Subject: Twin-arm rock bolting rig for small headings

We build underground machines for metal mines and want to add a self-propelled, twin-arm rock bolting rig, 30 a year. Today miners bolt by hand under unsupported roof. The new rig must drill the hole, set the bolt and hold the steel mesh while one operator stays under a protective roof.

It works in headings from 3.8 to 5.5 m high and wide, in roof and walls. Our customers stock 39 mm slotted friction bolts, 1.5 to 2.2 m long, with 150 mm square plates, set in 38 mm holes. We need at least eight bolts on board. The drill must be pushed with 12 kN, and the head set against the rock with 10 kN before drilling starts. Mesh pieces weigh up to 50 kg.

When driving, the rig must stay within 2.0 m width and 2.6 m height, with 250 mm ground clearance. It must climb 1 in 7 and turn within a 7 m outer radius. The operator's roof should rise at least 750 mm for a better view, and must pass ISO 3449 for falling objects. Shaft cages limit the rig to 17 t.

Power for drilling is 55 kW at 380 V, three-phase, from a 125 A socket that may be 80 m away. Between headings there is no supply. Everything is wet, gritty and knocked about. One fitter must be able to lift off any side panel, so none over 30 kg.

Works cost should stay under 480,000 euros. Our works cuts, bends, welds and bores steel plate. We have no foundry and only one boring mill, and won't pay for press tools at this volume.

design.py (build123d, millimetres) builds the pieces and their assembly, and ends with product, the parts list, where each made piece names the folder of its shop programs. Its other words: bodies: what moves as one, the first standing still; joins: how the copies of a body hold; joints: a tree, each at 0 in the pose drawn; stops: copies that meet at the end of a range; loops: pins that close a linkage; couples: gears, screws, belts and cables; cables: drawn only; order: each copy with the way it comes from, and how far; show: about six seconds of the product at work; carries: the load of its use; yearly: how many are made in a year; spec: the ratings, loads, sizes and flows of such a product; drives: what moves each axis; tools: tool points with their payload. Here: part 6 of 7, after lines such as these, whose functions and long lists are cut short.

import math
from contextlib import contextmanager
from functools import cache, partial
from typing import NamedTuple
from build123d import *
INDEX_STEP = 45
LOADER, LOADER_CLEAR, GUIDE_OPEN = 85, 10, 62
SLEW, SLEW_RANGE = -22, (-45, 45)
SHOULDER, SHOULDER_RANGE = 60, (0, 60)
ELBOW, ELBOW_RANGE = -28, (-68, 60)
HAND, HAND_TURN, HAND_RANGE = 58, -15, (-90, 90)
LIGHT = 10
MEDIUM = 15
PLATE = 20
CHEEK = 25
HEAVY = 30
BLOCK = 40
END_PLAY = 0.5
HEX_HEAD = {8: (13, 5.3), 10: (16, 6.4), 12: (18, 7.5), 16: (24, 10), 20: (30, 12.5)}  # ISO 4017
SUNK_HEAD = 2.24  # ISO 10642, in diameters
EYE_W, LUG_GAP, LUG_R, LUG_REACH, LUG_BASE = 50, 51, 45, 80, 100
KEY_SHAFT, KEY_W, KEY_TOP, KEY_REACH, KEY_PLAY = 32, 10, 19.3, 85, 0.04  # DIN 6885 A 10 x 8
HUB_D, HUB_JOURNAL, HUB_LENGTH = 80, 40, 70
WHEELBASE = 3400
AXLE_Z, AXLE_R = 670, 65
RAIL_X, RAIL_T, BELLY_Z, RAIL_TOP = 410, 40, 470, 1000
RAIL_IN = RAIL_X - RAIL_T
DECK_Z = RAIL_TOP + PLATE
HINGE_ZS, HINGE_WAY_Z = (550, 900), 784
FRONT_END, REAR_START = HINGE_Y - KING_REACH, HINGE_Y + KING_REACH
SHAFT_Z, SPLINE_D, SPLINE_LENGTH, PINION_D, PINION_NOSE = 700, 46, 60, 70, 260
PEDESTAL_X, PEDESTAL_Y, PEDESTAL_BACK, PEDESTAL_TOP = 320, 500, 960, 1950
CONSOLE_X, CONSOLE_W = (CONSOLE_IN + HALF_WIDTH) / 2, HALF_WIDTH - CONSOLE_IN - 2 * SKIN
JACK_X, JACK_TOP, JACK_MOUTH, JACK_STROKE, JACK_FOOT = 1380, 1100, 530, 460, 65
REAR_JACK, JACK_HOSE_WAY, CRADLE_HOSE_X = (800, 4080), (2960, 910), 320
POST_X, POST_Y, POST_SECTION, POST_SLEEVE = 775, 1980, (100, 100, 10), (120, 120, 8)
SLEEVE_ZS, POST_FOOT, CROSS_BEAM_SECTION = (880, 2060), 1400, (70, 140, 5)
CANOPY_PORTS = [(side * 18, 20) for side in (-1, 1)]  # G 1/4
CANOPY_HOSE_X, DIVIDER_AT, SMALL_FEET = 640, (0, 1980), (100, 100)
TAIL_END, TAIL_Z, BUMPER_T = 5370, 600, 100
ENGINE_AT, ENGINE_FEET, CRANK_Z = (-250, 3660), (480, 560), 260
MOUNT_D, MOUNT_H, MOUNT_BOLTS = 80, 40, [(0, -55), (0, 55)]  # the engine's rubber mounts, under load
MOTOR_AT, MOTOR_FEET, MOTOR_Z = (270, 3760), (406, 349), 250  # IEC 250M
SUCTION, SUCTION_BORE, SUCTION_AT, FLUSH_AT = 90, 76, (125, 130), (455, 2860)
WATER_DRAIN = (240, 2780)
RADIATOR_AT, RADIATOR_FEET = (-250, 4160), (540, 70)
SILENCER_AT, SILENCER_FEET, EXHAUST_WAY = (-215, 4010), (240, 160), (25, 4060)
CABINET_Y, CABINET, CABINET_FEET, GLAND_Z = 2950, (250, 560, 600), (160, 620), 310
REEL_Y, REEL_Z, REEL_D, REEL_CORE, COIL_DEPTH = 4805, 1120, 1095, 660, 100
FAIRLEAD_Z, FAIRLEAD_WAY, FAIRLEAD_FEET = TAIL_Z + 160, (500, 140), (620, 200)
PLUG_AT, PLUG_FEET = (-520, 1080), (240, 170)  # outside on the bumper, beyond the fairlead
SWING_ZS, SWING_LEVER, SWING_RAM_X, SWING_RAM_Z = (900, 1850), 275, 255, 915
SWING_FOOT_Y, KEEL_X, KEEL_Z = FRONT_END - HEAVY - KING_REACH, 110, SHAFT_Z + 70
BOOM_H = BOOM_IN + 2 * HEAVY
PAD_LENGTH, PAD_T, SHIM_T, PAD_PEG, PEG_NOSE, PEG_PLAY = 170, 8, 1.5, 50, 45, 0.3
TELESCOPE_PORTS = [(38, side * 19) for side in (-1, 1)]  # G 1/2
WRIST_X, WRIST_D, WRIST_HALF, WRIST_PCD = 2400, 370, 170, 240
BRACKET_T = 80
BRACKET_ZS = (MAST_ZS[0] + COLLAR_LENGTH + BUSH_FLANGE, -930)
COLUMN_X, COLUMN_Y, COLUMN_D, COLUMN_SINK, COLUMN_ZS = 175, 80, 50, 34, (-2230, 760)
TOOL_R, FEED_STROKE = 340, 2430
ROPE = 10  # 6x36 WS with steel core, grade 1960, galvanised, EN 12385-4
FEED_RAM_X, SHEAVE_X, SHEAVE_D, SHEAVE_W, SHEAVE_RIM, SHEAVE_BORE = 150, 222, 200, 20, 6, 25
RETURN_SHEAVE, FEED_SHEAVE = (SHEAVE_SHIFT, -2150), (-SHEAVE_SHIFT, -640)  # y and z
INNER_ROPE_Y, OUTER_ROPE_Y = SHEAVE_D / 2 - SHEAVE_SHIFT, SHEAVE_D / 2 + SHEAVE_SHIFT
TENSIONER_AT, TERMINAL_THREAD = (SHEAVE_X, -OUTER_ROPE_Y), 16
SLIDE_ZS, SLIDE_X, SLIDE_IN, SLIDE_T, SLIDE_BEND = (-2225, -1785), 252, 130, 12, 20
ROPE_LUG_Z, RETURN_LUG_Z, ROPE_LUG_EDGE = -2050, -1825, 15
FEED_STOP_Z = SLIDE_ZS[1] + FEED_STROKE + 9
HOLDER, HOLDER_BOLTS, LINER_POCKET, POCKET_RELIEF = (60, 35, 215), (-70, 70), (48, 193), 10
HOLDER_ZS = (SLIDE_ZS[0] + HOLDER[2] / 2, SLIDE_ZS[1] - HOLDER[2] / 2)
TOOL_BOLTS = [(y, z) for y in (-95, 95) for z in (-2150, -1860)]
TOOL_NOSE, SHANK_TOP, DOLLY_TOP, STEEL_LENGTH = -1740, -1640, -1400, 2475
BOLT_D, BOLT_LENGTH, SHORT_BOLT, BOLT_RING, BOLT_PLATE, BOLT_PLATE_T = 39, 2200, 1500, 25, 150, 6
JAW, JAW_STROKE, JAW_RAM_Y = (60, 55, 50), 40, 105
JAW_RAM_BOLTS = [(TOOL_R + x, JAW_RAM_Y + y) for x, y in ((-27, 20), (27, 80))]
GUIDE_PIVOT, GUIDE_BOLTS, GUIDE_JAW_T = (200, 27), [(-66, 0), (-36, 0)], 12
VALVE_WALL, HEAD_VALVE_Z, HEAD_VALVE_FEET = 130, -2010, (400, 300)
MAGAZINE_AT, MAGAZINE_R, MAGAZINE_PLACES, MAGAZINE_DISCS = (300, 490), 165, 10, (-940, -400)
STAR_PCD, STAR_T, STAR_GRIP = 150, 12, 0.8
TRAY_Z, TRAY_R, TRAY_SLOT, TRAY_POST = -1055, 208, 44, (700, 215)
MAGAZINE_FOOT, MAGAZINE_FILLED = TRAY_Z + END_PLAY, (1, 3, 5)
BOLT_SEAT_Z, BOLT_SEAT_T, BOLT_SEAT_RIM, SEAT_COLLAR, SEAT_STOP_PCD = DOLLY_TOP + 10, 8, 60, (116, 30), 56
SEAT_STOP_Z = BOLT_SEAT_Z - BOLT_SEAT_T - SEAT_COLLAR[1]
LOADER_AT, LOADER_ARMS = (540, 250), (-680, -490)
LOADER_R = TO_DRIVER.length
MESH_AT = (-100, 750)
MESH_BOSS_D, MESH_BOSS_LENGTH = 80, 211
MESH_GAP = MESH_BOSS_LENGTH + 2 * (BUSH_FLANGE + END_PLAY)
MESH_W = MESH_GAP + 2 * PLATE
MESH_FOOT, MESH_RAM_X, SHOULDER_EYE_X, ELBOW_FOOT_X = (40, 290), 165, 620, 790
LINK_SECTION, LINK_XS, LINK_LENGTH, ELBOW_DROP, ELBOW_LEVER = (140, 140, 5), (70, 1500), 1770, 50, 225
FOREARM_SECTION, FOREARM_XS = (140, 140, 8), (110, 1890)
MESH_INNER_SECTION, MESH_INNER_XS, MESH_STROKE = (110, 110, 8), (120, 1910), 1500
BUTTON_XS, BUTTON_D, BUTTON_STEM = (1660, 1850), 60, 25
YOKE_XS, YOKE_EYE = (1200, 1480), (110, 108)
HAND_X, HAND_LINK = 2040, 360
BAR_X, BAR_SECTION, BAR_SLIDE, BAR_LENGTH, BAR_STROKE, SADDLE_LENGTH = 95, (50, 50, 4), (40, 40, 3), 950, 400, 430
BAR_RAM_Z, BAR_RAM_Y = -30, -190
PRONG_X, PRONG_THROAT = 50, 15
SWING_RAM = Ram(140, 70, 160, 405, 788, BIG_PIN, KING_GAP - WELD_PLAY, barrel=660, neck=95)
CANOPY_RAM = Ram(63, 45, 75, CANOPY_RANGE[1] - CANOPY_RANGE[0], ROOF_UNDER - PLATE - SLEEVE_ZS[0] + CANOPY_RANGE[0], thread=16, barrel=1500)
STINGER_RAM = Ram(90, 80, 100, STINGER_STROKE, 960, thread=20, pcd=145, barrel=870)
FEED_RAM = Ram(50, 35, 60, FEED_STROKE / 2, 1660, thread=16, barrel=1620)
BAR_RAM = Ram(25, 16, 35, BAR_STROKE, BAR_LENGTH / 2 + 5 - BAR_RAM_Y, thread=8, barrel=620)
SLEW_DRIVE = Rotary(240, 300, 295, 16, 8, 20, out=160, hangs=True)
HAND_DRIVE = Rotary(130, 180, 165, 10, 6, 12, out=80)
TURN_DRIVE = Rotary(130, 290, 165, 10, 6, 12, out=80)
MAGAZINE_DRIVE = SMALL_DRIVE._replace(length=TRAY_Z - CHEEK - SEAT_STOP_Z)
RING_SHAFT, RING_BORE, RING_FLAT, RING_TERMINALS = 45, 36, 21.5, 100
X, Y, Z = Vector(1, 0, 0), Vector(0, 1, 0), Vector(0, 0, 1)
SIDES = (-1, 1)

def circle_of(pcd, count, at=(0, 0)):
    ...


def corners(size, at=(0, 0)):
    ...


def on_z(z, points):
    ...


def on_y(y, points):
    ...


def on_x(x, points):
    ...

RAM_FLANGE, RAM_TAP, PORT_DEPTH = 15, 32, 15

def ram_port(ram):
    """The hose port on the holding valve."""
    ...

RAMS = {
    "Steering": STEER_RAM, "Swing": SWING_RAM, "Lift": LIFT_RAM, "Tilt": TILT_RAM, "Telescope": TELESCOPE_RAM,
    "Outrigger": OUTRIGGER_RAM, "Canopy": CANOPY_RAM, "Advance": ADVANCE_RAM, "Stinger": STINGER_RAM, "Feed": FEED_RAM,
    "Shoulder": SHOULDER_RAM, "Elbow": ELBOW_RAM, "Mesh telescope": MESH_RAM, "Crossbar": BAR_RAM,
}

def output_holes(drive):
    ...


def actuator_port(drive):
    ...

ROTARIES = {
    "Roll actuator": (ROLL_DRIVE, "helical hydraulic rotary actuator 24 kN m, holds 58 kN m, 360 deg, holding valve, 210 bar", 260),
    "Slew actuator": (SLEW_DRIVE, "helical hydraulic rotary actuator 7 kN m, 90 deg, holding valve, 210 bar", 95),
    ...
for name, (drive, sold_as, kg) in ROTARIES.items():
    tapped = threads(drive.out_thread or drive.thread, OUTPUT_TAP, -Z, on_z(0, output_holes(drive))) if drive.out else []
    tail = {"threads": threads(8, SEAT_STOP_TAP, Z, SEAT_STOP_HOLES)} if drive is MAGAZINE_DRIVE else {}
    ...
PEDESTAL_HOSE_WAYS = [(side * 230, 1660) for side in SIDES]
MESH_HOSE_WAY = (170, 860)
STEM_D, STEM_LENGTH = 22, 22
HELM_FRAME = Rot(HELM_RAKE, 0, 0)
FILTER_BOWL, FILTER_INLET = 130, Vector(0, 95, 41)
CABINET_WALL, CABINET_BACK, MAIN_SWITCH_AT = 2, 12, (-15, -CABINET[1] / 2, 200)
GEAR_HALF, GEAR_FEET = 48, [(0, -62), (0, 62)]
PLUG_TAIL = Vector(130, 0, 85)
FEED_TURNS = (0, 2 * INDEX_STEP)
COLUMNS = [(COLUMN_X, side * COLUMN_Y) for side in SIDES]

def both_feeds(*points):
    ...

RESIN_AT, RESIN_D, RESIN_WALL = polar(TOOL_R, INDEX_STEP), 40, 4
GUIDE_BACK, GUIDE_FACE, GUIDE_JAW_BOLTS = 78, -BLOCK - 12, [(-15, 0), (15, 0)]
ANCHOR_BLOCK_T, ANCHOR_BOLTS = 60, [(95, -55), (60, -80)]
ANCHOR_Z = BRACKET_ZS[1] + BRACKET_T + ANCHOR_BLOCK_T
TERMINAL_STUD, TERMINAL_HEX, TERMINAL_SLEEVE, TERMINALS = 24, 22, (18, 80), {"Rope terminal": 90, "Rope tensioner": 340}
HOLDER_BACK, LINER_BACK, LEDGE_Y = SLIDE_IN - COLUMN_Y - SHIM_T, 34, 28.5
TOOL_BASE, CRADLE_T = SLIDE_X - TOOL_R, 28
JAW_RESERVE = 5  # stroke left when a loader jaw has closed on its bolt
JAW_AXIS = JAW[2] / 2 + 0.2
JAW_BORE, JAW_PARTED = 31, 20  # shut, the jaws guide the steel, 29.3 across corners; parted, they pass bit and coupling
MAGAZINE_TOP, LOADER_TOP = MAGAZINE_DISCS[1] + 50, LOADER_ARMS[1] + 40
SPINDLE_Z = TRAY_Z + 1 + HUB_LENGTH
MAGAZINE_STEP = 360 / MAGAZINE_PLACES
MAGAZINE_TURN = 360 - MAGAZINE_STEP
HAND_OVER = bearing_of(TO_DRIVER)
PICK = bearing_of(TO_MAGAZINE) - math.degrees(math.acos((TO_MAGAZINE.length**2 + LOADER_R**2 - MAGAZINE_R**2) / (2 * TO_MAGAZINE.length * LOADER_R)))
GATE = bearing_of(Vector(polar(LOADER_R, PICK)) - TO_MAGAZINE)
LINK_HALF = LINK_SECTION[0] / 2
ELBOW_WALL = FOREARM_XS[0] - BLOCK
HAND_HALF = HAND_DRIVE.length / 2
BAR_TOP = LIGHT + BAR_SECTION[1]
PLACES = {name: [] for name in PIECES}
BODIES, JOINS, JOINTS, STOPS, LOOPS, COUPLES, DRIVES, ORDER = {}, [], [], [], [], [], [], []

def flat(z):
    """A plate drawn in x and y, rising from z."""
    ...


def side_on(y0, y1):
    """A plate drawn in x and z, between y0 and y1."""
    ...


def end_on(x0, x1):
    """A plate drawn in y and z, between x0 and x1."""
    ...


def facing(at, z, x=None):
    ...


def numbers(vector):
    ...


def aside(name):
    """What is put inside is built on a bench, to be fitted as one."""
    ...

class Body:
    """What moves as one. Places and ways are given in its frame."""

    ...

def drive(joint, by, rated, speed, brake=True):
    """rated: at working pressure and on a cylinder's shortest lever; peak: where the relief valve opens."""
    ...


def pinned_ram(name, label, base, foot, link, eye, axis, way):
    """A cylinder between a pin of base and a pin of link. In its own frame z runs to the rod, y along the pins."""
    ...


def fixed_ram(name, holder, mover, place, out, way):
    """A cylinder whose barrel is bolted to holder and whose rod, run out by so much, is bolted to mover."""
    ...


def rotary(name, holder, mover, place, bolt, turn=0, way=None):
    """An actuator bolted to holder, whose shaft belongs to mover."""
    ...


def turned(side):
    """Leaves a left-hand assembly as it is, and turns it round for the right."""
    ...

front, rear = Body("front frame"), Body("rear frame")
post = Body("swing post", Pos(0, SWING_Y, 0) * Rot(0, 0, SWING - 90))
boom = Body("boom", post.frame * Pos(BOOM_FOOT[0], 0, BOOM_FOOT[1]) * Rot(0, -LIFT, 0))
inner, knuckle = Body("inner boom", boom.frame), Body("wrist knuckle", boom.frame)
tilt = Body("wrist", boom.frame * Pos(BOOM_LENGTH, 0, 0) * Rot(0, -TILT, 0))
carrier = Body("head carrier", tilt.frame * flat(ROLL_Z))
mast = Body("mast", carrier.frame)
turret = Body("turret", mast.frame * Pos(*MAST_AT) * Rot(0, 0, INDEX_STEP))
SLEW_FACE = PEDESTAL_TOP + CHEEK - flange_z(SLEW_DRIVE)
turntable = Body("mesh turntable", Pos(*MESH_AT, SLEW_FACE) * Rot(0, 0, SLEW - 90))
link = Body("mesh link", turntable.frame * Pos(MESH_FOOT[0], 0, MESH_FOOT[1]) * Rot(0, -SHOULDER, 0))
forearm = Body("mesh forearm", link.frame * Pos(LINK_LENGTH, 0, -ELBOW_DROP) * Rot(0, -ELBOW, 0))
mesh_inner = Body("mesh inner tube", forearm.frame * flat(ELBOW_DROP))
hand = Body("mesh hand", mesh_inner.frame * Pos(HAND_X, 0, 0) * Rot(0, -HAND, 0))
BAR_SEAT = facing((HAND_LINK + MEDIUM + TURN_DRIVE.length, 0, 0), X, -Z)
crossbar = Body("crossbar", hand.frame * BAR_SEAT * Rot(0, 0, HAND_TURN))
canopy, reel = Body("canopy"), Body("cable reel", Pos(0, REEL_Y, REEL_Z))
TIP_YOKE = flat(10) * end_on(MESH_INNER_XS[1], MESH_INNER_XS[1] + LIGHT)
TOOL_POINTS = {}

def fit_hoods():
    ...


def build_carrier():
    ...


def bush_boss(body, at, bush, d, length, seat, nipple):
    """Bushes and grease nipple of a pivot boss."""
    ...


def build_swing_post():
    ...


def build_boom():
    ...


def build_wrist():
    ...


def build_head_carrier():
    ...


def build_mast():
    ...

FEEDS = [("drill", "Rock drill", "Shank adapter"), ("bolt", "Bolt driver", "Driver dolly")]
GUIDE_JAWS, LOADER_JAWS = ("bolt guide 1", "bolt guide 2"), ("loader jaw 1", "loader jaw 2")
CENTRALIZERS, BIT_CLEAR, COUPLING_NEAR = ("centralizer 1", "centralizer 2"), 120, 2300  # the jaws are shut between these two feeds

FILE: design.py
def feed_bodies(name, turn):
    """The turret as one feed sees it, that feed's travelling barrel, its slide and its spindle."""
    line = turret.at(Rot(0, 0, turn))
    return line, Body(f"{name} feed barrel", line.frame), Body(f"{name} slide", line.frame), Body(f"{name} spindle", line.frame * Pos(TOOL_R, 0, 0))


def fit_column(line, at):
    line.put("Guide column", Pos(*at), -Z * 3100)
    line.screw("Column screw", X, [(COLUMN_X + (COLUMN_D - COLUMN_SINK + SUNK_HEAD * 12) / 2, at[1], z + BRACKET_T / 2) for z in BRACKET_ZS])


def fit_feed(name, tool, spindle_piece, turn):
    line, barrel, slide, spindle_body = feed_bodies(name, turn)
    line.put("Anchor block", flat(ANCHOR_Z - ANCHOR_BLOCK_T), X * 200)
    line.put("Rope anchor", flat(ANCHOR_Z), X * 200)
    line.screw("M12x110", Z, on_z(ANCHOR_Z + HEAVY, ANCHOR_BOLTS), reach=120)
    fit_column(line, COLUMNS[1])
    with aside(f"{name} feed cylinder"):
        pair = fixed_ram("Feed", barrel, turret, facing((FEED_RAM_X, 0, COLUMN_ZS[0] + FEED_RAM.closed), -Z, X), 0, Z)
        for at in (RETURN_SHEAVE, FEED_SHEAVE):
            barrel.put("Rope sheave", facing((SHEAVE_X - SHEAVE_W / 2, *at), X), X * 60)
            barrel.put(f"Circlip {SHEAVE_BORE}", facing((SHEAVE_X + SHEAVE_W / 2 + END_PLAY, *at), X), X * 12, snap=pair[0])
    line.fit(f"{name} feed cylinder", [-Y * 4.5, X * 200])
    fit_column(line, COLUMNS[0])
    line.screw("Rope terminal", -Z, [(SHEAVE_X, -INNER_ROPE_Y, ANCHOR_Z)], X * 100, reach=TERMINAL_STUD + 1)
    with aside(slide.name):
        channel = slide.put("Tool slide")
        for lug, z in (("Rope lug", ROPE_LUG_Z), ("Return lug", RETURN_LUG_Z)):
            slide.put(lug, flat(z), -X * 150, weld=channel)
        for out, y, z in ((-Z, OUTER_ROPE_Y, RETURN_LUG_Z), (Z, INNER_ROPE_Y, ROPE_LUG_Z + HEAVY)):
            slide.screw("Rope terminal", out, [(SHEAVE_X, y, z)], -X * 150, reach=TERMINAL_STUD + 1)
        slide.step(motor := [slide.place(tool, Pos(TOOL_R, 0, 0)), spindle_body.place(spindle_piece)], X * 300)
        slide.screw("M12x40", X, on_x(SLIDE_X + CRADLE_T, TOOL_BOLTS))
    slide.fit(slide.name, X * 300)
    for side in SIDES:
        place = Pos(COLUMN_X, side * COLUMN_Y) * turned(side)
        for z in HOLDER_ZS[::-1]:
            seat, shoe = slide.at(place * flat(z)), f"slide shoe {len(PLACES['Liner holder']) + 1}"
            with aside(shoe):
                seat.put("Liner holder")
                seat.put("Slide liner", way=-Y * 50)
            seat.fit(shoe, -Z * 600)
            seat.put("Holder shim", side_on(HOLDER_BACK, HOLDER_BACK + SHIM_T), -Z * 600)
            seat.screw("M10x25", Y, [(0, HOLDER_BACK + SHIM_T + SLIDE_T, dz) for dz in HOLDER_BOLTS])
        line.at(place).screw("Stop screw", Y, [(0, COLUMN_D / 2, FEED_STOP_Z)])
    first = {"after": dict.fromkeys(GUIDE_JAWS, GUIDE_OPEN)} if name == "bolt" else {}
    slide.joint(f"{name} feed", "slide", turret, (*COLUMNS[0], ROPE_LUG_Z), Z, (0, FEED_STROKE), **first)
    barrel.joint(f"{name} feed cylinder", "slide", turret, (FEED_RAM_X, 0, ROPE_LUG_Z), Z, (0, FEED_RAM.stroke))
    COUPLES.append({"follows": f"{name} feed cylinder", "drive": f"{name} feed", "ratio": 0.5, "cable": True})
    drive(f"{name} feed", pair[::-1], 13700, 300)
    spindle_body.joint(f"{name} rotation", "hinge", slide, (0, 0, TOOL_NOSE), Z)
    drive(f"{name} rotation", motor, 300, 1800, brake=False)
    return spindle_body


def fit_jaw(seat, name, piece, force, reserve=0, parted=0, **first):
    """seat: on the plate that carries the cylinder, at the middle of what is gripped."""
    jaw, base = Body(name, seat.frame * Pos(0, parted)), seat.at(Pos(0, -reserve))
    with aside(name):
        seat.step(pair := [base.place("Jaw cylinder barrel"), jaw.place("Jaw cylinder rod")], Z)
        jaw.put(piece, flat(JAW_AXIS - JAW[2] / 2), -Y * 50)
    seat.fit(name, Z * 150)
    base.screw("M8x20", Z, [(x - TOOL_R, y, 8) for x, y in JAW_RAM_BOLTS])
    jaw.joint(name, "slide", seat, (0, JAW_RAM_Y, JAW_AXIS), Y, (0, JAW_STROKE + JAW_RESERVE - reserve), parted, **first)
    drive(name, pair, force, 50, brake=False)


def fit_bolt_guide():
    for name, side in zip(GUIDE_JAWS, SIDES):
        seat = turret.at(Rot(0, 0, FEED_TURNS[1]) * Pos(GUIDE_PIVOT[0], side * GUIDE_PIVOT[1], COLUMN_ZS[1]))
        jaw = Body(name, seat.frame)
        seat.step(pair := [seat.place("Guide actuator housing"), jaw.place("Guide actuator shaft")], -Z * 100)
        seat.screw("M12x40", Z, on_z(CHEEK, GUIDE_BOLTS))
        jaw.put("Guide jaw", facing(Z * (GUIDE_FACE - GUIDE_JAW_T / 2), Z * side, X) * flat(-GUIDE_JAW_T / 2), -Z * 100)
        jaw.screw("M8x20", -Z, on_z(GUIDE_FACE - GUIDE_JAW_T, GUIDE_JAW_BOLTS))
        jaw.joint(name, "hinge", turret, (0, 0, -BLOCK), Z * side, (0, GUIDE_OPEN))
        drive(name, pair, 60, 120, brake=False)

def build_turret():
    drill_spindle, bolt_spindle = [fit_feed(*feed, turn) for feed, turn in zip(FEEDS, FEED_TURNS)]
    back = turret.at(Rot(0, 0, 180 + INDEX_STEP))
    with aside("turret foot"):
        foot = turret.put("Turret foot", flat(COLUMN_ZS[0] - CHEEK))
        wall = back.at(facing((VALVE_WALL + LIGHT, 0, 0), -X, -Y))
        wall.put("Valve wall", way=Y * 300, weld=foot)
        turret.screw("Rope tensioner", Z, on_z(COLUMN_ZS[0], both_feeds(TENSIONER_AT)))
    turret.fit("turret foot", -Z * 600)
    turret.screw("M16x50", -Z, on_z(COLUMN_ZS[0] - CHEEK, both_feeds(*COLUMNS, (FEED_RAM_X, 0))))
    index = rotary("Index actuator", turret, mast, flat(COLUMN_ZS[0] - CHEEK), "M12x30", -INDEX_STEP)
    turret.joint("tool index", "hinge", mast, (0, 0, BRACKET_ZS[0]), Z, (-INDEX_STEP, INDEX_STEP))
    drive("tool index", index[::-1], 1000, 15)
    face = back.at(facing((VALVE_WALL + LIGHT, 0, HEAD_VALVE_Z), X, Y))
    face.put("Head valve block", way=Z * 300)
    face.screw("M10x25", Z, on_z(MEDIUM, corners(HEAD_VALVE_FEET)))
    face.put("Head module", Pos(-295, 0), Z * 300)
    face.screw("M8x20", Z, [(-295, side * 180, LIGHT) for side in SIDES])
    drill_spindle.put("Drill steel", flat(SHANK_TOP - 50), Z * 100)
    with aside("first bolt"):
        bolt = bolt_spindle.put("Rock bolt", flat(DOLLY_TOP - BOLT_RING), rests="Driver dolly-1")
        bolt_spindle.put("Rock plate", flat(DOLLY_TOP), Z * BOLT_LENGTH, rests=bolt)
    bolt_spindle.fit("first bolt", [Z * 40, X * 300])
    deck = turret.at(flat(COLUMN_ZS[1] + CHEEK))
    with aside("turret top"):
        deck.put("Resin pipe", Pos(*RESIN_AT, -230), weld=deck.put("Turret top", flat(-CHEEK)))
        fit_bolt_guide()
    turret.fit("turret top", Z * 900)
    deck.screw("M16x50", Z, on_z(0, both_feeds(*COLUMNS)))
    bit_z = SHANK_TOP - 50 + STEEL_LENGTH - 40
    TOOL_POINTS[drill_spindle.put("Drill bit", flat(bit_z), Z * 150)] = (drill_spindle.point(0, 0, bit_z + 70), 5)
    for name, side in zip(CENTRALIZERS, SIDES):
        fit_jaw(deck.at(Pos(TOOL_R, 0, 0) * turned(side)), name, "Centralizer jaw", 5000, parted=JAW_PARTED, after={"drill feed": BIT_CLEAR})


def fit_spindle(body, actuator, at, span, turn=0):
    """The magazine or the loader, dropped on the keyed shaft of its actuator."""
    motor = rotary(actuator, mast, body, Pos(*at, TRAY_Z - CHEEK) * Rot(0, 0, 180), "M10x25", turn - 180)
    mast.fit(body.name, [Z * 70, Y * 500])
    body.screw("Set screw", -X, [((KEY_PLAY - KEY_SHAFT) / 2 - 20, 0, SPINDLE_Z - HUB_LENGTH + HUB_JOURNAL / 2)])
    body.joint(body.name, "hinge", mast, (0, 0, TRAY_Z), Z, span, turn)
    drive(body.name, motor, 200, 30)


def build_magazine():
    loader = Body("bolt loader", mast.frame * Pos(*LOADER_AT) * Rot(0, 0, LOADER))
    with aside(loader.name):
        shaft = loader.put("Loader shaft", weld=loader.put("Drive hub", flat(SPINDLE_Z - HUB_LENGTH)))
        for z, name in zip(LOADER_ARMS, LOADER_JAWS):
            loader.put("Loader arm", flat(z), weld=shaft)
            fit_jaw(loader.at(Pos(LOADER_R, 0, z + MEDIUM) * Rot(0, 0, 90)), name, "Loader jaw", 1000, JAW_RESERVE)
        loader.put("Tube plug", flat(LOADER_TOP), Z * 30, press=shaft)
    fit_spindle(loader, "Loader actuator", LOADER_AT, (HAND_OVER - LOADER_CLEAR, PICK), LOADER)
    magazine = Body("magazine", mast.frame * Pos(*MAGAZINE_AT) * Rot(0, 0, GATE))
    with aside(magazine.name):
        shaft = magazine.put("Magazine shaft", weld=magazine.put("Drive hub", flat(SPINDLE_Z - HUB_LENGTH)))
        for z in MAGAZINE_DISCS:
            magazine.put("Magazine disc", flat(z), weld=shaft)
        stars = []
        for out, z in ((-Z, MAGAZINE_DISCS[0] - STAR_T), (Z, MAGAZINE_DISCS[1] + LIGHT)):
            stars.append(magazine.put("Magazine star", flat(z), out * 200))
            magazine.screw("M8x20", out, on_z(z + STAR_T * (out.Z > 0), circle_of(STAR_PCD, 4)))
        magazine.put("Tube plug", flat(MAGAZINE_TOP), Z * 30, press=shaft)
    fit_spindle(magazine, "Magazine actuator", MAGAZINE_AT, (GATE - MAGAZINE_TURN, GATE), GATE)
    stowed = TRAY_Z - CHEEK - MAGAZINE_DRIVE.flange - HEX_HEAD[MAGAZINE_DRIVE.thread][1]
    seat, stop = Body("bolt seat", mast.frame * Pos(*MAGAZINE_AT, stowed - BOLT_SEAT_T)), mast.at(Pos(*MAGAZINE_AT, SEAT_STOP_Z - BOLT_SEAT_T))
    with aside(seat.name):
        seat.put("Bolt seat collar", flat(-SEAT_COLLAR[1]), -Z, weld=seat.put("Bolt seat"))
    seat.fit(seat.name, -Z * MAGAZINE_DRIVE.length)
    lock = seat.put("Set screw", facing((MAGAZINE_DRIVE.d / 2 + 20, 0, -SEAT_COLLAR[1] / 2), X), X * 20)
    seat.joint(seat.name, "slide", mast, (0, 0, 0), Z, (BOLT_SEAT_Z, stowed), stowed, holds_by=[lock, "Magazine actuator housing-1"])
    stop.put("Bolt seat stop", way=-Z * 100)
    stop.screw("M8x20", -Z, on_z(0, circle_of(SEAT_STOP_PCD, 4)))
    # Each bolt is clipped in with its plate on; in a full magazine every second plate lies on its neighbours
    # The shortest bolt is one whose tip is in the guide before its plate meets the loader
    for k in MAGAZINE_FILLED:
        clip = magazine.at(Rot(0, 0, k * MAGAZINE_STEP) * Pos(MAGAZINE_R, 0, MAGAZINE_FOOT))
        with aside(f"bolt {k}"):
            bolt = clip.put("Short rock bolt", clamp=stars)
            clip.put("Rock plate", flat(BOLT_RING), Z * SHORT_BOLT, rests=bolt)
        clip.fit(f"bolt {k}", X * 200)


def build_mesh_arm():
    slew = rotary("Slew actuator", front, turntable, Pos(*MESH_AT, SLEW_FACE), "M16x40", SLEW - 90)
    under = -LINK_HALF - PLATE - LUG_REACH
    foot, eye = (MESH_RAM_X, 0, BLOCK + LUG_REACH), (SHOULDER_EYE_X, 0, under)
    elbow, elbow_foot, elbow_eye = (LINK_LENGTH, 0, -ELBOW_DROP), (ELBOW_FOOT_X, 0, under), (0, 0, -ELBOW_LEVER)
    with aside("turntable"):
        table = turntable.put("Turntable")
        turntable.fork(facing(foot, Y, -Z), table, "Wrist lug")
        for side in SIDES:
            turntable.put("Turntable cheek", side_on(side * MESH_GAP / 2, side * MESH_W / 2), weld=table)
    turntable.fit("turntable", Z * 300)
    turntable.screw("M16x65", Z, on_z(BLOCK, output_holes(SLEW_DRIVE)))
    turntable.joint("mesh slew", "hinge", front, (0, 0, 0), Z, SLEW_RANGE, SLEW)
    drive("mesh slew", slew, 7000, 10)
    with aside("mesh link"):
        tube = link.put("Mesh link")
        doubler = link.put("Link doubler", flat(-LINK_HALF - PLATE), -Z, weld=tube)
        for at in (eye, elbow_foot):
            link.fork(facing(at, Y, Z), doubler)
        bosses = []
        for piece, at in (("Link foot plate", (0, 0, 0)), ("Link nose plate", elbow)):
            plates = [link.put(piece, side_on(side * LINK_HALF, side * (LINK_HALF + LIGHT)), Y * side, weld=tube) for side in SIDES]
            bosses.append((at, link.put("Mesh arm boss", facing(at, Y, Z), Y, weld=plates)))
        for at, pivot in bosses:
            bush_boss(link, at, "Mesh arm bush", MESH_BOSS_D, MESH_BOSS_LENGTH, pivot, Z)
    link.fit("mesh link", X * 400)
    turntable.pin("Mesh arm pin", (MESH_FOOT[0], 0, MESH_FOOT[1]), Y, "Turntable cheek-1")
    pair = pinned_ram("Shoulder", "mesh lift", turntable, foot, link, eye, Y, [X * 60, (X + Z) * 200])
    turntable.pin("Cylinder pin", foot, Y, "Wrist lug-4")
    link.pin("Cylinder pin", eye, Y, "Cylinder lug-10")
    link.joint("mesh lift", "hinge", turntable, (0, 0, 0), -Y, SHOULDER_RANGE, SHOULDER)
    drive("mesh lift", pair, 18000, 8)
    line, tip = forearm.at(flat(ELBOW_DROP)), MESH_INNER_XS[1] + MEDIUM
    with aside("mesh inner tube"):
        plate = mesh_inner.put("Mesh tip plate", end_on(MESH_INNER_XS[1], tip), X, weld=mesh_inner.put("Mesh inner tube"))
        mesh_inner.put("Hand bracket", Pos(HAND_X, 0, 0) * side_on(HAND_HALF, HAND_HALF + MEDIUM), X, weld=plate)
        mesh_inner.put("Hose yoke", TIP_YOKE, weld=plate)
        telescope = fixed_ram("Mesh telescope", line, mesh_inner, facing((FOREARM_XS[0], 0, 0), X, Z), 0, -X * 1900)
        mesh_inner.screw("M12x30", X, [(tip, 0, 0)])
    with aside("mesh forearm"):
        wall = forearm.put("Elbow plate", end_on(ELBOW_WALL, FOREARM_XS[0]))
        tube = line.put("Mesh forearm", way=X, weld=wall)
        line.put("Forearm collar", end_on(FOREARM_XS[1], FOREARM_XS[1] + MEDIUM), X, weld=tube)
        for x in YOKE_XS:
            line.put("Hose yoke", end_on(x, x + LIGHT), weld=tube)
        for piece, gap in (("Elbow lever", LUG_GAP), ("Elbow cheek", MESH_GAP)):
            for side in SIDES:
                forearm.put(piece, side_on(side * gap / 2, side * (gap / 2 + PLATE)), -X, weld=wall)
        for x in BUTTON_XS:
            for out in (Y, Z, -Y, -Z):
                seat = line.at(facing(X * x + out * (LINK_HALF - FOREARM_SECTION[2] - SHIM_T), out, X))
                seat.put("Button shim", way=[-Z * 40, X * 400])
                seat.put("Wear button", way=[-Z * 40, X * 400], press=tube)
        line.fit("mesh inner tube", X * 1900)
        line.put("Bolt M12x60", facing((ELBOW_WALL, 0, 0), -X), -X * 200)
    forearm.fit("mesh forearm", X * 400)
    forearm.pin("Mesh arm pin", (0, 0, 0), Y, "Elbow cheek-1")
    pair = pinned_ram("Elbow", "mesh elbow", link, elbow_foot, forearm, elbow_eye, Y, X * 300)
    link.pin("Cylinder pin", elbow_foot, Y, "Cylinder lug-12")
    forearm.pin("Cylinder pin", elbow_eye, Y, "Elbow lever-1")
    forearm.joint("mesh elbow", "hinge", link, (0, 0, 0), -Y, ELBOW_RANGE, ELBOW)
    drive("mesh elbow", pair, 9500, 10)
    mesh_inner.joint("mesh telescope", "slide", forearm, (FOREARM_XS[1], 0, 0), X, (0, MESH_STROKE))
    drive("mesh telescope", telescope, 10000, 200)


def build_mesh_hand():
    lift = rotary("Hand lift actuator", mesh_inner, hand, facing((HAND_X, -HAND_HALF, 0), -Y, -X), "M10x25", HAND)
    with aside("mesh hand"):
        arm = hand.put("Hand link", side_on(-HAND_HALF - PLATE, -HAND_HALF))
        table = hand.put("Hand table", facing((HAND_LINK, 0, 0), X, -Z), X, weld=arm)
        hand.put("Hand rib", flat(-LIGHT / 2), Y, weld=[arm, table])
    hand.fit("mesh hand", -Y * 300)
    hand.screw("M10x35", -Y, on_y(-HAND_HALF - PLATE, output_holes(HAND_DRIVE)))
    hand.joint("hand lift", "hinge", mesh_inner, (0, -HAND_HALF, 0), -Y, HAND_RANGE, HAND)
    drive("hand lift", lift, 1000, 20)
    turn = rotary("Hand turn actuator", hand, crossbar, BAR_SEAT, "M10x25", HAND_TURN)
    lines = [crossbar.at(turned(side) * Pos(BAR_X, 0, 0)) for side in SIDES]
    level, end = LIGHT + BAR_SECTION[1] / 2, BAR_RAM_Y + BAR_RAM.closed
    with aside("crossbar"):
        saddle = crossbar.put("Crossbar saddle")
        for line in lines:
            line.put("Crossbar tube", flat(level), weld=saddle)
            line.put("Crossbar lug", side_on(BAR_RAM_Y - LIGHT, BAR_RAM_Y), -Z, weld=saddle)
        for k, line in enumerate(lines):
            slide = Body(f"hand extension {k + 1}", line.frame)
            pair = fixed_ram("Crossbar", line, slide, facing((0, BAR_RAM_Y, BAR_RAM_Z), Y, -Z), 0, -Z * 200)
            line.screw("M8x20", -Y, [(0, BAR_RAM_Y - LIGHT, BAR_RAM_Z)])
            with aside(slide.name):
                hook = slide.put("Mesh hook", side_on(end, end + LIGHT), Y, weld=slide.put("Crossbar slide", Pos(0, end, level)))
                for side in SIDES:
                    slide.put("Hook prong", Pos(side * PRONG_X - BAR_X, end + LIGHT) * end_on(-LIGHT / 2, LIGHT / 2), Y * 100, weld=hook)
            slide.fit(slide.name, Y * 900)
            slide.screw("M8x20", Y, [(0, end + LIGHT, BAR_RAM_Z)])
            slide.joint(slide.name, "slide", crossbar, (0, 0, level), Y, (0, BAR_STROKE))
            drive(slide.name, pair, 3000, 150)
    crossbar.fit("crossbar", Z * 300)
    crossbar.screw("M10x25", Z, on_z(LIGHT, output_holes(TURN_DRIVE)))
    crossbar.joint("hand turn", "hinge", hand, (0, 0, 0), Z, HAND_RANGE, HAND_TURN)
    drive("hand turn", turn, 500, 20)
    mesh = Body("mesh", crossbar.frame * flat(BAR_TOP))
    mesh.put("Mesh strap")
    mesh.joint("mesh", "slide", crossbar, (0, 0, 0), Z, (0, 200), loose=True)
    TOOL_POINTS[saddle] = (crossbar.point(0, 0, LIGHT), 50)


build_carrier()
build_swing_post()
build_boom()
build_wrist()
build_head_carrier()
build_mast()
build_turret()
build_magazine()
build_mesh_arm()
build_mesh_hand()
fit_hoods()


# ---------------------------------------------------------------- Hoses, cables and ropes

RETURN, DUCT, TRAVEL, MAIN, FEEDER, STEER_LINE, TWIN, LOOM, LEAD = 50, 45, 38, 30, 26, 20, 16, 14, 8
LEAD_OUT, BEND, SAG = 3.5, 5, 18  # in diameters: the straight at a port, a laid bend, and a hanging one
BUNDLE_PCD, GUARD_CORD, GUARD_PITCH = 70, 12, 55
EARTH = "green plastic"


class Port(NamedTuple):
    body: Body
    out: Vector


def port(copy, at, out):
    """A fitting or socket, in its piece's coordinates."""
    piece, _, n = copy.rpartition("-")
    return Port(Body(next(name for name in BODIES if copy in BODIES[name]), PLACES[piece][int(n) - 1] * Pos(*at)), out)


def course(d, stations, bend):
    """Corners from a list of ports, lanes, and bodies, each followed by points in its frame."""
    found = []
    for station in stations:
        if isinstance(station, Port):
            ends = [(station.body.name, station.body.point(station.out * reach), bend) for reach in (0, LEAD_OUT * d)]
            found += ends[::-1] if found else ends
        elif isinstance(station, list):
            found += station
        elif isinstance(station, Body):
            body = station
        else:
            found.append((body.name, body.point(station), bend))
    return found


def rounded(d, stations, bend):
    """Straight from corner to corner, with each corner as round as its neighbours allow."""
    bodies, points, bends = zip(*course(d, stations, bend))
    runs = [b - a for a, b in zip(points, points[1:])]
    ways = [run.normalized() for run in runs]
    tangents = [0, *[(b - a).length / (b + a).length for a, b in zip(ways, ways[1:])], 0]
    room = [run.length / (a + b + 1e-9) for run, a, b in zip(runs, tangents, tangents[1:])]
    through = []
    for k, way in enumerate(ways):
        for corner, side in ((k, 1), (k + 1, -1)):
            at = points[corner] + way * (side * tangents[corner] * min(bends[corner] * d, *room[max(corner - 1, 0):corner + 1]))
            if not through or (at - Vector(through[-1][1])).length > 1:
                through.append([bodies[corner], numbers(at), numbers(way)])
    return through


def hose(d, *stations, bend=BEND, finish="black rubber"):
    CABLES.append({"d": d, "finish": finish, "through": rounded(d, stations, bend)})


def spiral_guard(body, d, core):
    """Plastic spiral round a bundle of diameter d, as far as body carries its core lane."""
    stations = [(Vector(at), Vector(way)) for name, at, way in rounded(LOOM, [core], SAG) if name == body.name]
    line = Wire([Edge.make_spline([a, b], tangents=[start, end]) for (a, start), (b, end) in zip(stations, stations[1:])])
    quarters, r, through = round(4 * line.length / GUARD_PITCH), (d + GUARD_CORD) / 2, []
    for k in range(quarters + 1):
        way = line.tangent_at(k / quarters)
        out = way.cross(body.vector(Y)).normalized().rotate(Axis((0, 0, 0), way), 90 * k)
        heading = way * GUARD_PITCH + way.cross(out) * (math.tau * r)
        through.append([body.name, numbers(line.position_at(k / quarters) + out * r), numbers(heading.normalized())])
    CABLES.append({"d": GUARD_CORD, "finish": "dark grey plastic", "through": through})


def lanes(places, across, *stations):
    """Parallel ways in a bundle; places: where each lies in its section, whose x starts along across."""
    bodies, points, _ = zip(*course(0, stations, SAG))
    ways = [(b - a).normalized() for a, b in zip(points, points[1:])]
    section = Plane((0, 0, 0), x_dir=across - ways[0] * across.dot(ways[0]), z_dir=ways[0])
    found = []
    for offset in map(section.from_local_coords, places):
        found.append([])
        for body, point, a, b in zip(bodies, points, ways[:1] + ways, ways + ways[-1:]):
            offset -= a * (offset.dot(a + b) / a.dot(a + b))
            found[-1].append((body, point + offset, SAG))
    return found


def ram_end(name, n=1):
    ram = RAMS[name]
    return port(f"{name} cylinder barrel-{n}", (ram.tube / 2, 0, 40) if ram.pcd else ram_port(ram), X)


def ram_back(name, n=1, side=0):
    """A cylinder inside a tube is fed along its barrel."""
    ram = RAMS[name]
    barrel = port(f"{name} cylinder barrel-{n}", (0.76 * ram.tube, side * (TWIN + 1) / 2, 0), -Z).body
    return course(0, [barrel, (0, side * TWIN / 2, -90), (0, 0, ram_port(ram).Z - 40)], BEND)


def jack_end(n):
    return port(f"Jack barrel-{n}", (0, 0, JACK_TOP), Z)


def rotary_end(name, n=1):
    return port(f"{name} housing-{n}", actuator_port(ROTARIES[name][0]), X)


def stem_end(copy, side=0):
    return port(copy, (side * (LEAD + 1) / 2, 0, -STEM_LENGTH), -Z)


def bank(n, side, row, column):
    return port(f"Valve bank-{n}", (side * 70, 44 * column - 66, 150 + 46 * row), X * side)


def gland(y):
    return port("Cabinet-1", (CABINET[0] / 2, y, GLAND_Z), X)


def gland_inside(y):
    return port("Cabinet-1", (CABINET[0] / 2 - CABINET_BACK, y, GLAND_Z), -X)


def terminal(copy, x, end, height=28):
    return port(copy, (x, end * GEAR_HALF, height), Y * end)


def socket(k):
    return port("Controller-1", (16 * (k % 6) - 40, 100, 20 + 20 * (k // 6)), Y)


def head_valve(k):
    return port("Head valve block-1", (32 * k - 160, 234, 60), Y)


rear_bank, right_bank, left_bank = partial(bank, 1), partial(bank, 2, 1), partial(bank, 3, -1)
BANK_FACE = CONSOLE_X - 70
HINGE_PLACES = [(-73, 0), (-44, 0), (-23, 0), (30, 0), (72, 0), (-10, 0)]
HINGE_LANES = lanes(HINGE_PLACES, X, rear, (0, 2700, 1050), (0, 2300, 1050), (0, 2110, HINGE_WAY_Z), (0, REAR_START, HINGE_WAY_Z),
                    front, (0, FRONT_END, HINGE_WAY_Z), (0, 1250, HINGE_WAY_Z), (0, 860, 900), (0, 860, 1040))
GUARD_WAY_Z, BOOM_WAY = BOOM_H / 2 + 52, PEDESTAL_HOSE_WAYS[0]
BOOM_LANES = lanes([(0, 0), *circle_of(BUNDLE_PCD, 8)], Y, front, (-BANK_FACE, 700, 1335), (BOOM_WAY[0], 700, 1335), (BOOM_WAY[0], 700, BOOM_WAY[1]),
                   (BOOM_WAY[0], 200, BOOM_WAY[1]),
                   boom, (170, -190, 275), (520, 0, GUARD_WAY_Z), (1170, 0, GUARD_WAY_Z), (1330, 245, GUARD_WAY_Z + 55), (1330, 235, -330), (1010, 90, -1050),
                   inner, (1230, -10, -1200), (2030, -60, -340), (2290, -95, -262), knuckle, (2430, -280, -220), (2900, -250, -70))
HEAD_DROP = (795, 10, -960)
# The turn beside the knuckle pays out when the head rolls
HEAD_LANES = lanes(circle_of(54, 6), mast.vector(Y), knuckle, (2600, -310, -205), (2960, -330, -190), (2960, -360, 150), (2620, -400, 150), (2620, -440, -170),
                   (2960, -420, -130), mast, (420, -130, -560), (650, -10, -715), (770, -5, -850), HEAD_DROP)
DRILL, BOLTER = [feed_bodies(feed[0], turn) for feed, turn in zip(FEEDS, FEED_TURNS)]
DRILL_WAY = (mast, (850, 50, -1200), (1000, 100, -1750), DRILL[2], (-80, -420, -2090), (TOOL_R - 15, -330, -2190), (TOOL_R - 15, -68, -2190))
DRILL_LANES = lanes(circle_of(32, 3), mast.vector(Y), *DRILL_WAY)
LINK_LANES = lanes(circle_of(33, 6), Y, front, (BANK_FACE, 770, 1390), (330, 770, 1390), (MESH_HOSE_WAY[0], 770, 1390),
                   (*MESH_HOSE_WAY, PEDESTAL_TOP - 200), (*MESH_HOSE_WAY, PEDESTAL_TOP + 280),
                   link, (120, 90, 260), (450, 0, LINK_HALF + 26), (1250, 0, LINK_HALF + 26))
# The loops that hang from the forearm pay out when it telescopes
YOKE_LANES = [lanes([(-10, 0), (10, 0)], forearm.vector(Y), link, (1650, side * 190, 130), forearm.at(flat(ELBOW_DROP)), (350, side * 200 - 40, 150),
                    *[(x, side * YOKE_EYE[0], YOKE_EYE[1]) for x in (YOKE_XS[0] - 150, YOKE_XS[1] + 15, YOKE_XS[1] + 160)], (1130, side * YOKE_EYE[0], -700),
                    mesh_inner.at(flat(10)), (1300, side * YOKE_EYE[0], -810), *[(MESH_INNER_XS[1] + x, side * YOKE_EYE[0], YOKE_EYE[1]) for x in (-90, 70)])
              for side in SIDES]
HAND_LANES = lanes([(-12, 0), (12, 0)], hand.vector(Y), hand, (130, -165, 0), (300, -165, 0), (470, -220, 0))
VALVE_LANES = lanes([(14, 0), (-14, 0), (0, -25)], mast.vector(X), mast, (700, 90, -1230), (700, 170, -1540))
LIFT_WAY = PEDESTAL_HOSE_WAYS[1]
LIFT_LANES = lanes(circle_of(38, 4), Y, front, (BANK_FACE, 675, 1390), (LIFT_WAY[0], 675, 1390), (LIFT_WAY[0], 675, LIFT_WAY[1]), (LIFT_WAY[0], 380, LIFT_WAY[1]),
                   post, (300, 240, 1520), (500, 210, 1270))
REAR_JACK_LANES = [course(0, [rear, (side * 260, *JACK_HOSE_WAY), (side * 480, *JACK_HOSE_WAY), (side * 480, 3960, JACK_HOSE_WAY[1]),
                              (side * 600, 3960, JACK_HOSE_WAY[1])], BEND) for side in SIDES]


def floor_lane(x):
    return course(0, [front, (x, 1050, DECK_Z + TWIN), (x, 1600, DECK_Z + TWIN)], BEND)


def mesh_way(y):
    return course(0, [front, *[(MESH_HOSE_WAY[0], MESH_HOSE_WAY[1] + y, PEDESTAL_TOP + side * 100) for side in SIDES]], BEND)


def outrigger_lane(side):
    return course(0, [front, (side * 360, 300, 1080), (side * 370, -480, 1050), (side * 540, -640, 880)], SAG)


def jack_lane(side):
    beam = Body("left outrigger" if side > 0 else "right outrigger")
    return course(0, [front, (side * 330, 300, 1080), (side * 330, -420, 1050), (side * 470, -930, 880), (side * 850, -940, 560),
                      beam, (side * 1200, -920, 760), (side * 1250, -880, JACK_TOP + 56)], SAG)


def feed_end(n, side):
    out = Vector(-1, side).normalized()
    return port(f"Feed cylinder rod-{n}", out * (FEED_RAM.rod / 2) + Z * (FEED_RAM.closed - 22), out)


def jaw_end(n, side, along=50):
    return port(f"Jaw cylinder barrel-{n}", (side * 17, JAW_RAM_Y + along, 35), X * side)


def lamp_end(copy, x):
    return port(copy, (x, -45 if "Work" in copy else -35, 105), -Y)


def lay_mains():
    under, loop = REEL_Z - REEL_CORE / 2 - COIL_DEPTH - MAIN / 2, TAIL_END + 440
    hose(MAIN, port("Mains plug-1", PLUG_TAIL, X), rear, (-60, TAIL_END + BUMPER_T + PLUG_TAIL.Z, PLUG_AT[1]), (0, loop, PLUG_AT[1]), (0, loop, FAIRLEAD_Z),
         (0, TAIL_END - 50, FAIRLEAD_Z), (0, REEL_Y + 60, under), (0, REEL_Y, under))
    hose(MAIN, reel, (0, 0, REEL_CORE / 2), (0, 0, 0), (-RAIL_IN - RING_TERMINALS, 0, 0))
    hose(MAIN, rotary_end("Slip ring"), rear, (-480, 5010, 1390), (-540, 4400, 1610), gland(190))
    hose(FEEDER, gland(140), port("Main motor-1", (-40, -220, MOTOR_Z + 285), -Y))
    hose(FEEDER, gland(100), port("Main motor-1", (40, -220, MOTOR_Z + 285), -Y))
    stud = lambda y: port("Earth bar-1", (0, y, 39), Z)
    hose(LEAD, gland(230), rear, (-470, 3180, 1190), stud(-40), finish=EARTH)
    hose(LEAD, port("Main motor-1", (-100, -110, MOTOR_Z + 250), -X), rear, (170, 2830, 1520), (170, 2830, 1280), stud(0), finish=EARTH)
    hose(LEAD, port("Diesel engine-1", (-200, -ENGINE_FEET[1] / 2 - 40, MOUNT_H + PLATE / 2), -Y), stud(40), finish=EARTH)


def wire_cabinet():
    inside = gland_inside(0).body
    hose(LEAD, gland_inside(190), inside, (-150, 190, 0), (-150, -240, 0), terminal("Main switch-1", -22, 1, -40))
    hose(LEAD, terminal("Main switch-1", -22, -1, -40), inside, (-150, 215, -186), (-150, 215, 44), terminal("Main breaker-1", 0, -1))
    hose(LEAD, terminal("Main breaker-1", 0, 1), terminal("Contactor-1", -15, 1))
    hose(LEAD, terminal("Contactor-1", 15, 1), terminal("Contactor-2", -15, 1))
    hose(LEAD, terminal("Contactor-2", 15, -1, 60), terminal("Contactor-3", 0, -1, 60))
    hose(LEAD, terminal("Contactor-1", 25, -1), terminal("Overload relay-1", -15, 1))
    hose(LEAD, terminal("Overload relay-1", 15, 1, 60), inside, (-60, 140, -20), gland_inside(140))
    hose(LEAD, terminal("Contactor-2", -15, -1, 60), inside, (-60, 100, 20), gland_inside(100))
    hose(LEAD, terminal("Main breaker-1", -30, 1), inside, (-28, 272, 196), (-28, 272, -196), terminal("Power supply-1", -40, -1))
    hose(LEAD, terminal("Power supply-1", 40, -1), terminal("Fuse block-1", -18, -1))
    hose(LEAD, terminal("Fuse block-1", 0, -1), terminal("Safety relay-1", 0, -1))
    hose(LEAD, terminal("Fuse block-1", 20, 1), gland_inside(-90))
    hose(LEAD, terminal("Fuse block-1", 2, 1, 60), gland_inside(-60))
    hose(LEAD, terminal("Fuse block-1", -12, 1, 60), gland_inside(0))
    hose(LEAD, terminal("Fuse block-1", -22, 1, 45), inside, (-30, -120, -40), (-40, -120, 20), gland_inside(30))
    hose(LEAD, terminal("Power supply-1", 0, 1, 105), inside, (-100, -130, -10), gland_inside(-130))
    hose(LEAD, terminal("Power supply-1", -45, 1, 90), gland_inside(230), finish=EARTH)
    hose(LEAD, terminal("Power supply-1", 45, 1, 90), inside, (-90, 125, 0), (-90, 60, 0), gland_inside(60))
    hose(LEAD, terminal("Contactor-3", -28, 1), terminal("Contactor-3", 28, 1))
    hose(LEAD, terminal("Safety relay-1", -12, -1, 50), terminal("Overload relay-1", 20, -1, 50))
    hose(LEAD, terminal("Overload relay-1", 0, -1, 70), terminal("Star-delta timer-1", 0, -1, 70))
    hose(LEAD, gland_inside(-194), inside, (-130, -194, 0), (-130, -194, -200), (-130, 80, -200), terminal("Star-delta timer-1", 0, -1, 84))
    hose(LEAD, terminal("Star-delta timer-1", 0, 1, 20), terminal("Contactor-1", -20, -1, 20))
    hose(LEAD, terminal("Star-delta timer-1", 0, 1, 74), terminal("Interlock-1", 0, -1, 74))
    for n, side in zip((2, 3), SIDES):
        hose(LEAD, terminal("Interlock-1", side * 8, 1, 74), terminal(f"Contactor-{n}", 0, 1, 90))
    hose(LEAD, terminal("Safety relay-1", -12, -1, 80), inside, (-80, -160, -196), (-80, -160, 0), gland_inside(-160))
    hose(LEAD, terminal("Safety relay-1", 12, -1, 65), inside, (-65, -220, -196), (-65, -220, 0), gland_inside(-220))
    hose(LEAD, terminal("Safety relay-1", -10, 1, 60), inside, (-60, -110, 0), (-60, -30, 0), gland_inside(-30))
    hose(LEAD, terminal("Safety relay-1", 10, 1, 60), inside, (-60, -130, 0), (-60, -186, 0), gland_inside(-186))

def lay_power_pack():
    engine, cooler = partial(port, "Diesel engine-1"), partial(port, "Oil cooler-1")
    hose(DUCT, engine((185, 80, 735), Y), rear, (*EXHAUST_WAY, 1750), (*EXHAUST_WAY, 1150), (*EXHAUST_WAY, RAIL_TOP - 130),
         (SILENCER_AT[0] + 95, EXHAUST_WAY[1], RAIL_TOP - 130), finish="stainless steel")
    hose(DUCT, port("Air filter-1", (0, -115, 570), -Y), engine((-150, 25, 695), Z))
    hose(MAIN, engine((0, 150, 780), Z), port("Radiator-1", (0, 0, 800), Z))
    hose(MAIN, rear, (ENGINE_AT[0] - 100, ENGINE_AT[1] + 360, DECK_Z + 240), (ENGINE_AT[0] - 100, RADIATOR_AT[1] - 50, DECK_Z + 240))
    hose(SUCTION, port("Suction valve-1", (0, 0, 90), Z).body, (0, 0, 0), port("Main pump-1", (70, *SUCTION_AT), X).body, (0, 0, 0))
    hose(MAIN, port("Main pump-1", (0, SUCTION_AT[0] + 55, SUCTION_AT[1]), Y), port("Travel pump-1", (0, 100, 60), Y))
    hose(LOOM, port("Tank head-2", (0, 0, 55), Z), rear, (-520, 4560, 1400), (-520, 3510, 1400), engine((-180, -150, 480), -X))
    for side in SIDES:
        hose(TRAVEL, port("Travel pump-1", (0, -100, 200 + side * 30), -Y), rear, (ENGINE_AT[0], 3040 - side * 30, 870 + side * 30),
             (0, 2900 - side * 30, 870 + side * 30), (0, 2700, 870 + side * 30))
    hose(MAIN, port("Main pump-1", (-68, 0, 200), -X), rear, (97, 2900, 1170), (-73, 2870, 1140), HINGE_LANES[0], front, (-70, 790, 1170), right_bank(0, 3))
    hose(MAIN, port("Main pump-1", (-62, 0, 370), -X), HINGE_LANES[4], front, (150, 860, 1150), (260, 790, 1170), left_bank(0, 3))
    hose(RETURN, cooler((0, -120, 195), Z), rear, (535, 4340, 1680), (535, 3150, 1680), (30, 2700, 1680), HINGE_LANES[3][:-2],
         front, (30, 815, 900), (30, 815, 1216), left_bank(1, 3))
    hose(RETURN, right_bank(0, 2), left_bank(0, 2))
    hose(RETURN, cooler((0, 120, 195), Z), rear, (550, 4580, 1480), (745, 4400, 1720), (745, 4400, 1981), port("Return filter-1", FILTER_INLET, Y))
    hose(TWIN, port("Main pump-1", (0, 50, 440), Y), rear_bank(1, 6, 0))
    hose(TWIN, port("Travel pump-1", (0, 55, 300), Y), rear, (-10, 2940, 1500), port("Main pump-1", (0, 85, 370), Y))
    hose(TWIN, port("Travel pump-1", (0, 55, 345), Y), rear, (-160, 2900, 1390), rear_bank(-1, 4, 0))
    hose(TWIN, port("Travel pump-1", (0, 55, 322), Y), rear, (-250, 2918, 1540), (MOTOR_AT[0], 3020, 1540), port("Main pump-1", (0, 105, 220), Y))
    for k, z in enumerate((100, 140)):
        hose(TWIN, port("Travel pump-1", (-68, -60, 160 - 50 * k), -X), rear, (-485, 3120 + 50 * k, DECK_Z + z), port("Radiator-1", (-235, -50, z), -Y))
    hose(FEEDER, stem_end("Water inlet-1"), rear, (-430, 4690, 1440), port("Water pump-1", (0, 140, 115), Y))
    hose(TWIN, rear_bank(-1, 6, 3), rear, (-560, 3130, 1440), port("Compressor-1", (90, -80, 120), X))
    hose(TWIN, rear_bank(-1, 5, 3), rear, (-550, 3130, 1400), (-550, 4260, 1400), port("Water pump-1", (0, -140, 115), -Y))
    hose(TWIN, rear_bank(1, 6, 3), rear, (130, 3130, 1120), (525, 3130, 1070), (525, 4200, 1070), (440, 4400, 1120), rotary_end("Reel motor"))
    hose(TWIN, port("Water pump-1", (0, -85, 245), Z), rear, (-460, 4240, 1200), (510, 4240, 1150), (440, 4710, 1140), (440, 4710, 970), cooler((0, 190, 70), Y))
    flush = partial(port, "Flushing valve-1")
    hose(TWIN, cooler((0, 190, 120), Y), rear, (520, 4710, 1340), (495, 4330, 1535), (510, 2986, 1535), flush((0, 70, 60), Y))
    hose(FEEDER, flush((-32, 45, 60), -X), rear, (WATER_DRAIN[0], FLUSH_AT[1] + 45, DECK_Z + 60), (*WATER_DRAIN, BELLY_Z + 300), (*WATER_DRAIN, BELLY_Z))
    hose(TWIN, port("Compressor-1", (0, -70, 380), Z), rear, (-400, 3450, 1770), (-400, 2734, 1770), (FLUSH_AT[0], 2734, 1770), flush((0, -70, 60), -Y))


def lay_carrier():
    helm = lambda y, z: port("Steering unit-1", (HELM_FRAME * Pos(45, y, z)).position, X)
    hose(TWIN, rear_bank(-1, 0, 0), rear, (-260, 2970, 1170), REAR_JACK_LANES[0], rear, (-600, 4060, 1160), jack_end(2))
    hose(TWIN, rear_bank(1, 0, 0), rear, (180, 2980, 1100), REAR_JACK_LANES[1], rear, (600, 4050, 1160), jack_end(4))
    hose(TWIN, right_bank(0, 0), front, (-410, 650, 1170), jack_lane(-1), jack_end(1))
    hose(TWIN, left_bank(0, 0), front, (430, 650, 1120), jack_lane(1), jack_end(3))
    hose(TWIN, right_bank(0, 1), front, (-380, 590, 1090), outrigger_lane(-1), front, (-720, -700, 880), ram_back("Outrigger", 2))
    hose(TWIN, left_bank(0, 1), front, (390, 700, 1180), outrigger_lane(1), front, (720, -710, 880), ram_back("Outrigger", 1))
    hose(STEER_LINE, left_bank(2, 3), front, (520, 786, 1262), (545, 1080, 1400), helm(-20, 140))
    for n, side in enumerate(SIDES, 1):
        x = side * (KEEL_X + 11)
        outlet = helm(20, 120 + side * 25)
        _, y, z = outlet.body.point(0, 0, 0)
        hose(STEER_LINE, outlet, front, (x, y, z), (x, y, 1220), (x, 890, 1220), (x, 890, 840), (x, 1020, 840), ram_end("Steering", n))
        for y, z in CANOPY_PORTS:
            drop, level = (side * CANOPY_HOSE_X, POST_Y + y), SLEEVE_ZS[0] + z
            hose(LOOM, port("Flow divider-1", (side * 60, y, 40), X * side), front, (*drop, DECK_Z + 40), (*drop, level),
                 (side * (POST_X - CANOPY_RAM.tube / 2 + PORT_DEPTH), POST_Y + y, level))
    hose(TWIN, left_bank(3, 3), front, (480, 786, 1308), (480, 1050, 1230), (CANOPY_HOSE_X - 40, 1050, 1180), floor_lane(CANOPY_HOSE_X - 40), port("Flow divider-1", (0, -32, TWIN + 4), -Y))
    hose(LOOM, left_bank(2, 2), front, (130, 742, 1262), (60, 690, 1262), (60, 690, 740), (140, 400, 720), port("Front axle-1", (85, 215, SHAFT_Z - AXLE_Z), X))
    hose(LOOM, rear_bank(1, 0, 1), rear, (CRADLE_HOSE_X - TWIN, 3060, JACK_HOSE_WAY[1]), (CRADLE_HOSE_X - TWIN, WHEELBASE, JACK_HOSE_WAY[1]),
         port("Rear axle-1", (CRADLE_HOSE_X - TWIN, 0, AXLE_R), Z))
    hose(LEAD, left_bank(6, 0), front, (610, 720, 1950), stem_end("Pressure gauge-1"))


def lay_boom():
    hose(FEEDER, BOOM_LANES[1][:-1], HEAD_LANES[0], DRILL_LANES[0])
    hose(FEEDER, BOOM_LANES[2][:-1], HEAD_LANES[1], DRILL_LANES[1])
    hose(FEEDER, port("Flushing valve-1", (-32, 0, 60), -X), rear, (-33, FLUSH_AT[1], DECK_Z + 60), HINGE_LANES[1], front, (-30, 890, 1200), (-100, 800, 1450),
         BOOM_LANES[3][2:-1], HEAD_LANES[2], DRILL_LANES[2])
    hose(FEEDER, BOOM_LANES[4][:-1], HEAD_LANES[3], VALVE_LANES[0], head_valve(0))
    hose(LOOM, BOOM_LANES[0][:-1], HEAD_LANES[4], VALVE_LANES[1], port("Head module-1", (0, 160, 60), Y))
    hose(FEEDER, BOOM_LANES[8][:-1], HEAD_LANES[5], VALVE_LANES[2], mast, (750, 250, -1650), port("Head valve block-1", (-184, 200, 60), -X))
    hose(FEEDER, BOOM_LANES[5][:-1], inner, (2440, -300, -110), port("Wrist actuator housing-1", (0, -WRIST_D / 2, 90), -Y))
    hose(FEEDER, BOOM_LANES[6][:-1], knuckle, (2540, -260, -80), (2480, -165, 300), (2350, -165, 480), ram_end("Tilt"))
    hose(FEEDER, BOOM_LANES[7], rotary_end("Roll actuator"))
    for n, (side, section) in enumerate(zip(SIDES, (right_bank(1, 1), right_bank(1, 0))), 1):
        x, y = side * (KEEL_X + 30), section.body.point(0, 0, 0).Y
        hose(TWIN, section, front, (x, y, 1216), (x, y, 1080), (x, 860, 1080), (x, 860, SWING_RAM_Z + 30), port(f"Swing cylinder barrel-{n}", (92, side * -30, ram_port(SWING_RAM).Z + 40), Z))
    hose(FEEDER, LIFT_LANES[2], post, (720, 190, 1230), (720, -60, 1230), ram_end("Lift", 1))
    hose(FEEDER, LIFT_LANES[3], post, (720, 300, 1260), (860, 190, 1300), ram_end("Lift", 2))
    for lane, (z, y) in zip(LIFT_LANES, TELESCOPE_PORTS):
        hose(FEEDER, lane[:4], boom, (-140 - y, 220, y - 40), (-340 - y, 220, y - 40), (-340 - y, -y, 60), (-110, -y, 60), (0, -1.5 * y, 84),
             port("Telescope cylinder barrel-1", (z, y, PORT_DEPTH), -Z))
    for body in (boom, inner):
        spiral_guard(body, BUNDLE_PCD + FEEDER, BOOM_LANES[0][8:12])
    spiral_guard(mast, 32 + FEEDER, course(0, [mast, HEAD_DROP, *DRILL_WAY], SAG))


def lay_head():
    r, (terminal_length, tensioner_length) = SHEAVE_D / 2, TERMINALS.values()
    return_rope = (-1, RETURN_SHEAVE, RETURN_LUG_Z - terminal_length, ANCHOR_Z - terminal_length)
    feed_rope = (1, FEED_SHEAVE, ROPE_LUG_Z + HEAVY + terminal_length, COLUMN_ZS[0] + tensioner_length)
    for line, barrel, slide, _ in (DRILL, BOLTER):
        for side, (y, z), lug, anchor in (return_rope, feed_rope):
            hose(ROPE, slide, (SHEAVE_X, y + r, lug), barrel, (SHEAVE_X, y + r, z + side * r), (SHEAVE_X, y - r, z + side * r),
                 line, (SHEAVE_X, y - r, anchor), bend=SAG, finish="steel")
    hose(TWIN, port("Magazine actuator housing-1", (0, 0, -MAGAZINE_DRIVE.length), -Z), mast, (130, 400, -1900), (230, 340, -2090), turret, (-490, 200, -2130),
         port("Head valve block-1", (-184, -220, 60), -X), bend=SAG)
    hose(TWIN, head_valve(1), mast, (920, 250, -1450), (450, 250, -1450), rotary_end("Loader actuator"))
    hose(TWIN, head_valve(2), mast, (950, -70, -1720), (1230, -70, -1720), ram_end("Advance"))
    hose(TWIN, head_valve(3), mast, (910, 380, -1720), port("Stinger cylinder barrel-1", (-(STINGER_RAM.pcd + 25) / 2, 0, STINGER_RAM.barrel - 5), -X))
    hose(TWIN, port("Head valve block-1", (0, -340, 60), -Y), turret, (160, -140, -2400), rotary_end("Index actuator"))
    hose(TWIN, head_valve(8), turret, (100, -210, -1720), feed_end(1, 1))
    hose(TWIN, head_valve(4), turret, (-110, 100, -1720), feed_end(2, -1))
    hose(LEAD, head_valve(7), turret, (110, -150, -1650), (110, -150, -1000), (170, -160, -700), (170, -160, 700), (170, -230, 830),
         port("Jaw cylinder barrel-1", (0, JAW_RAM_Y + 100, 45), Y))
    hose(LEAD, jaw_end(1, 1), jaw_end(2, -1))
    hose(LEAD, head_valve(9), turret, (-150, 110, -1650), (-150, 110, -1000), (-160, 170, -700), (-160, 170, 600), (-160, 94, COLUMN_ZS[1] - 20),
         port("Guide actuator housing-2", (-GUIDE_BACK, 10, -20), -X))
    hose(LEAD, *[port(f"Guide actuator housing-{n}", (-GUIDE_BACK, -10, -20), -X) for n in (1, 2)])
    hose(LEAD, head_valve(6), mast, (930, 200, -1490), (600, 130, -1400), (600, 130, -950), (620, 300, -660), jaw_end(3, -1, 35))
    grips = [jaw_end(n, -1, 70) for n in (3, 4)]
    hose(LEAD, grips[0], grips[0].body, (-60, 0, 0), grips[1].body, (-60, 0, 0), grips[1])
    hose(TWIN, head_valve(10), turret, (0, -200, -1000), (170, -260, -1000), (230, -260, -2150), DRILL[2], (390, -260, -2120),
         port("Rock drill-1", (112, -47.5, TOOL_NOSE - 320), -Y), bend=SAG)
    hose(TWIN, head_valve(5), turret, (-160, -110, -1000), (-215, 40, -1000), (-215, 230, -2100), port("Bolt driver-1", (0, 70, TOOL_NOSE - 450), Y), bend=SAG)
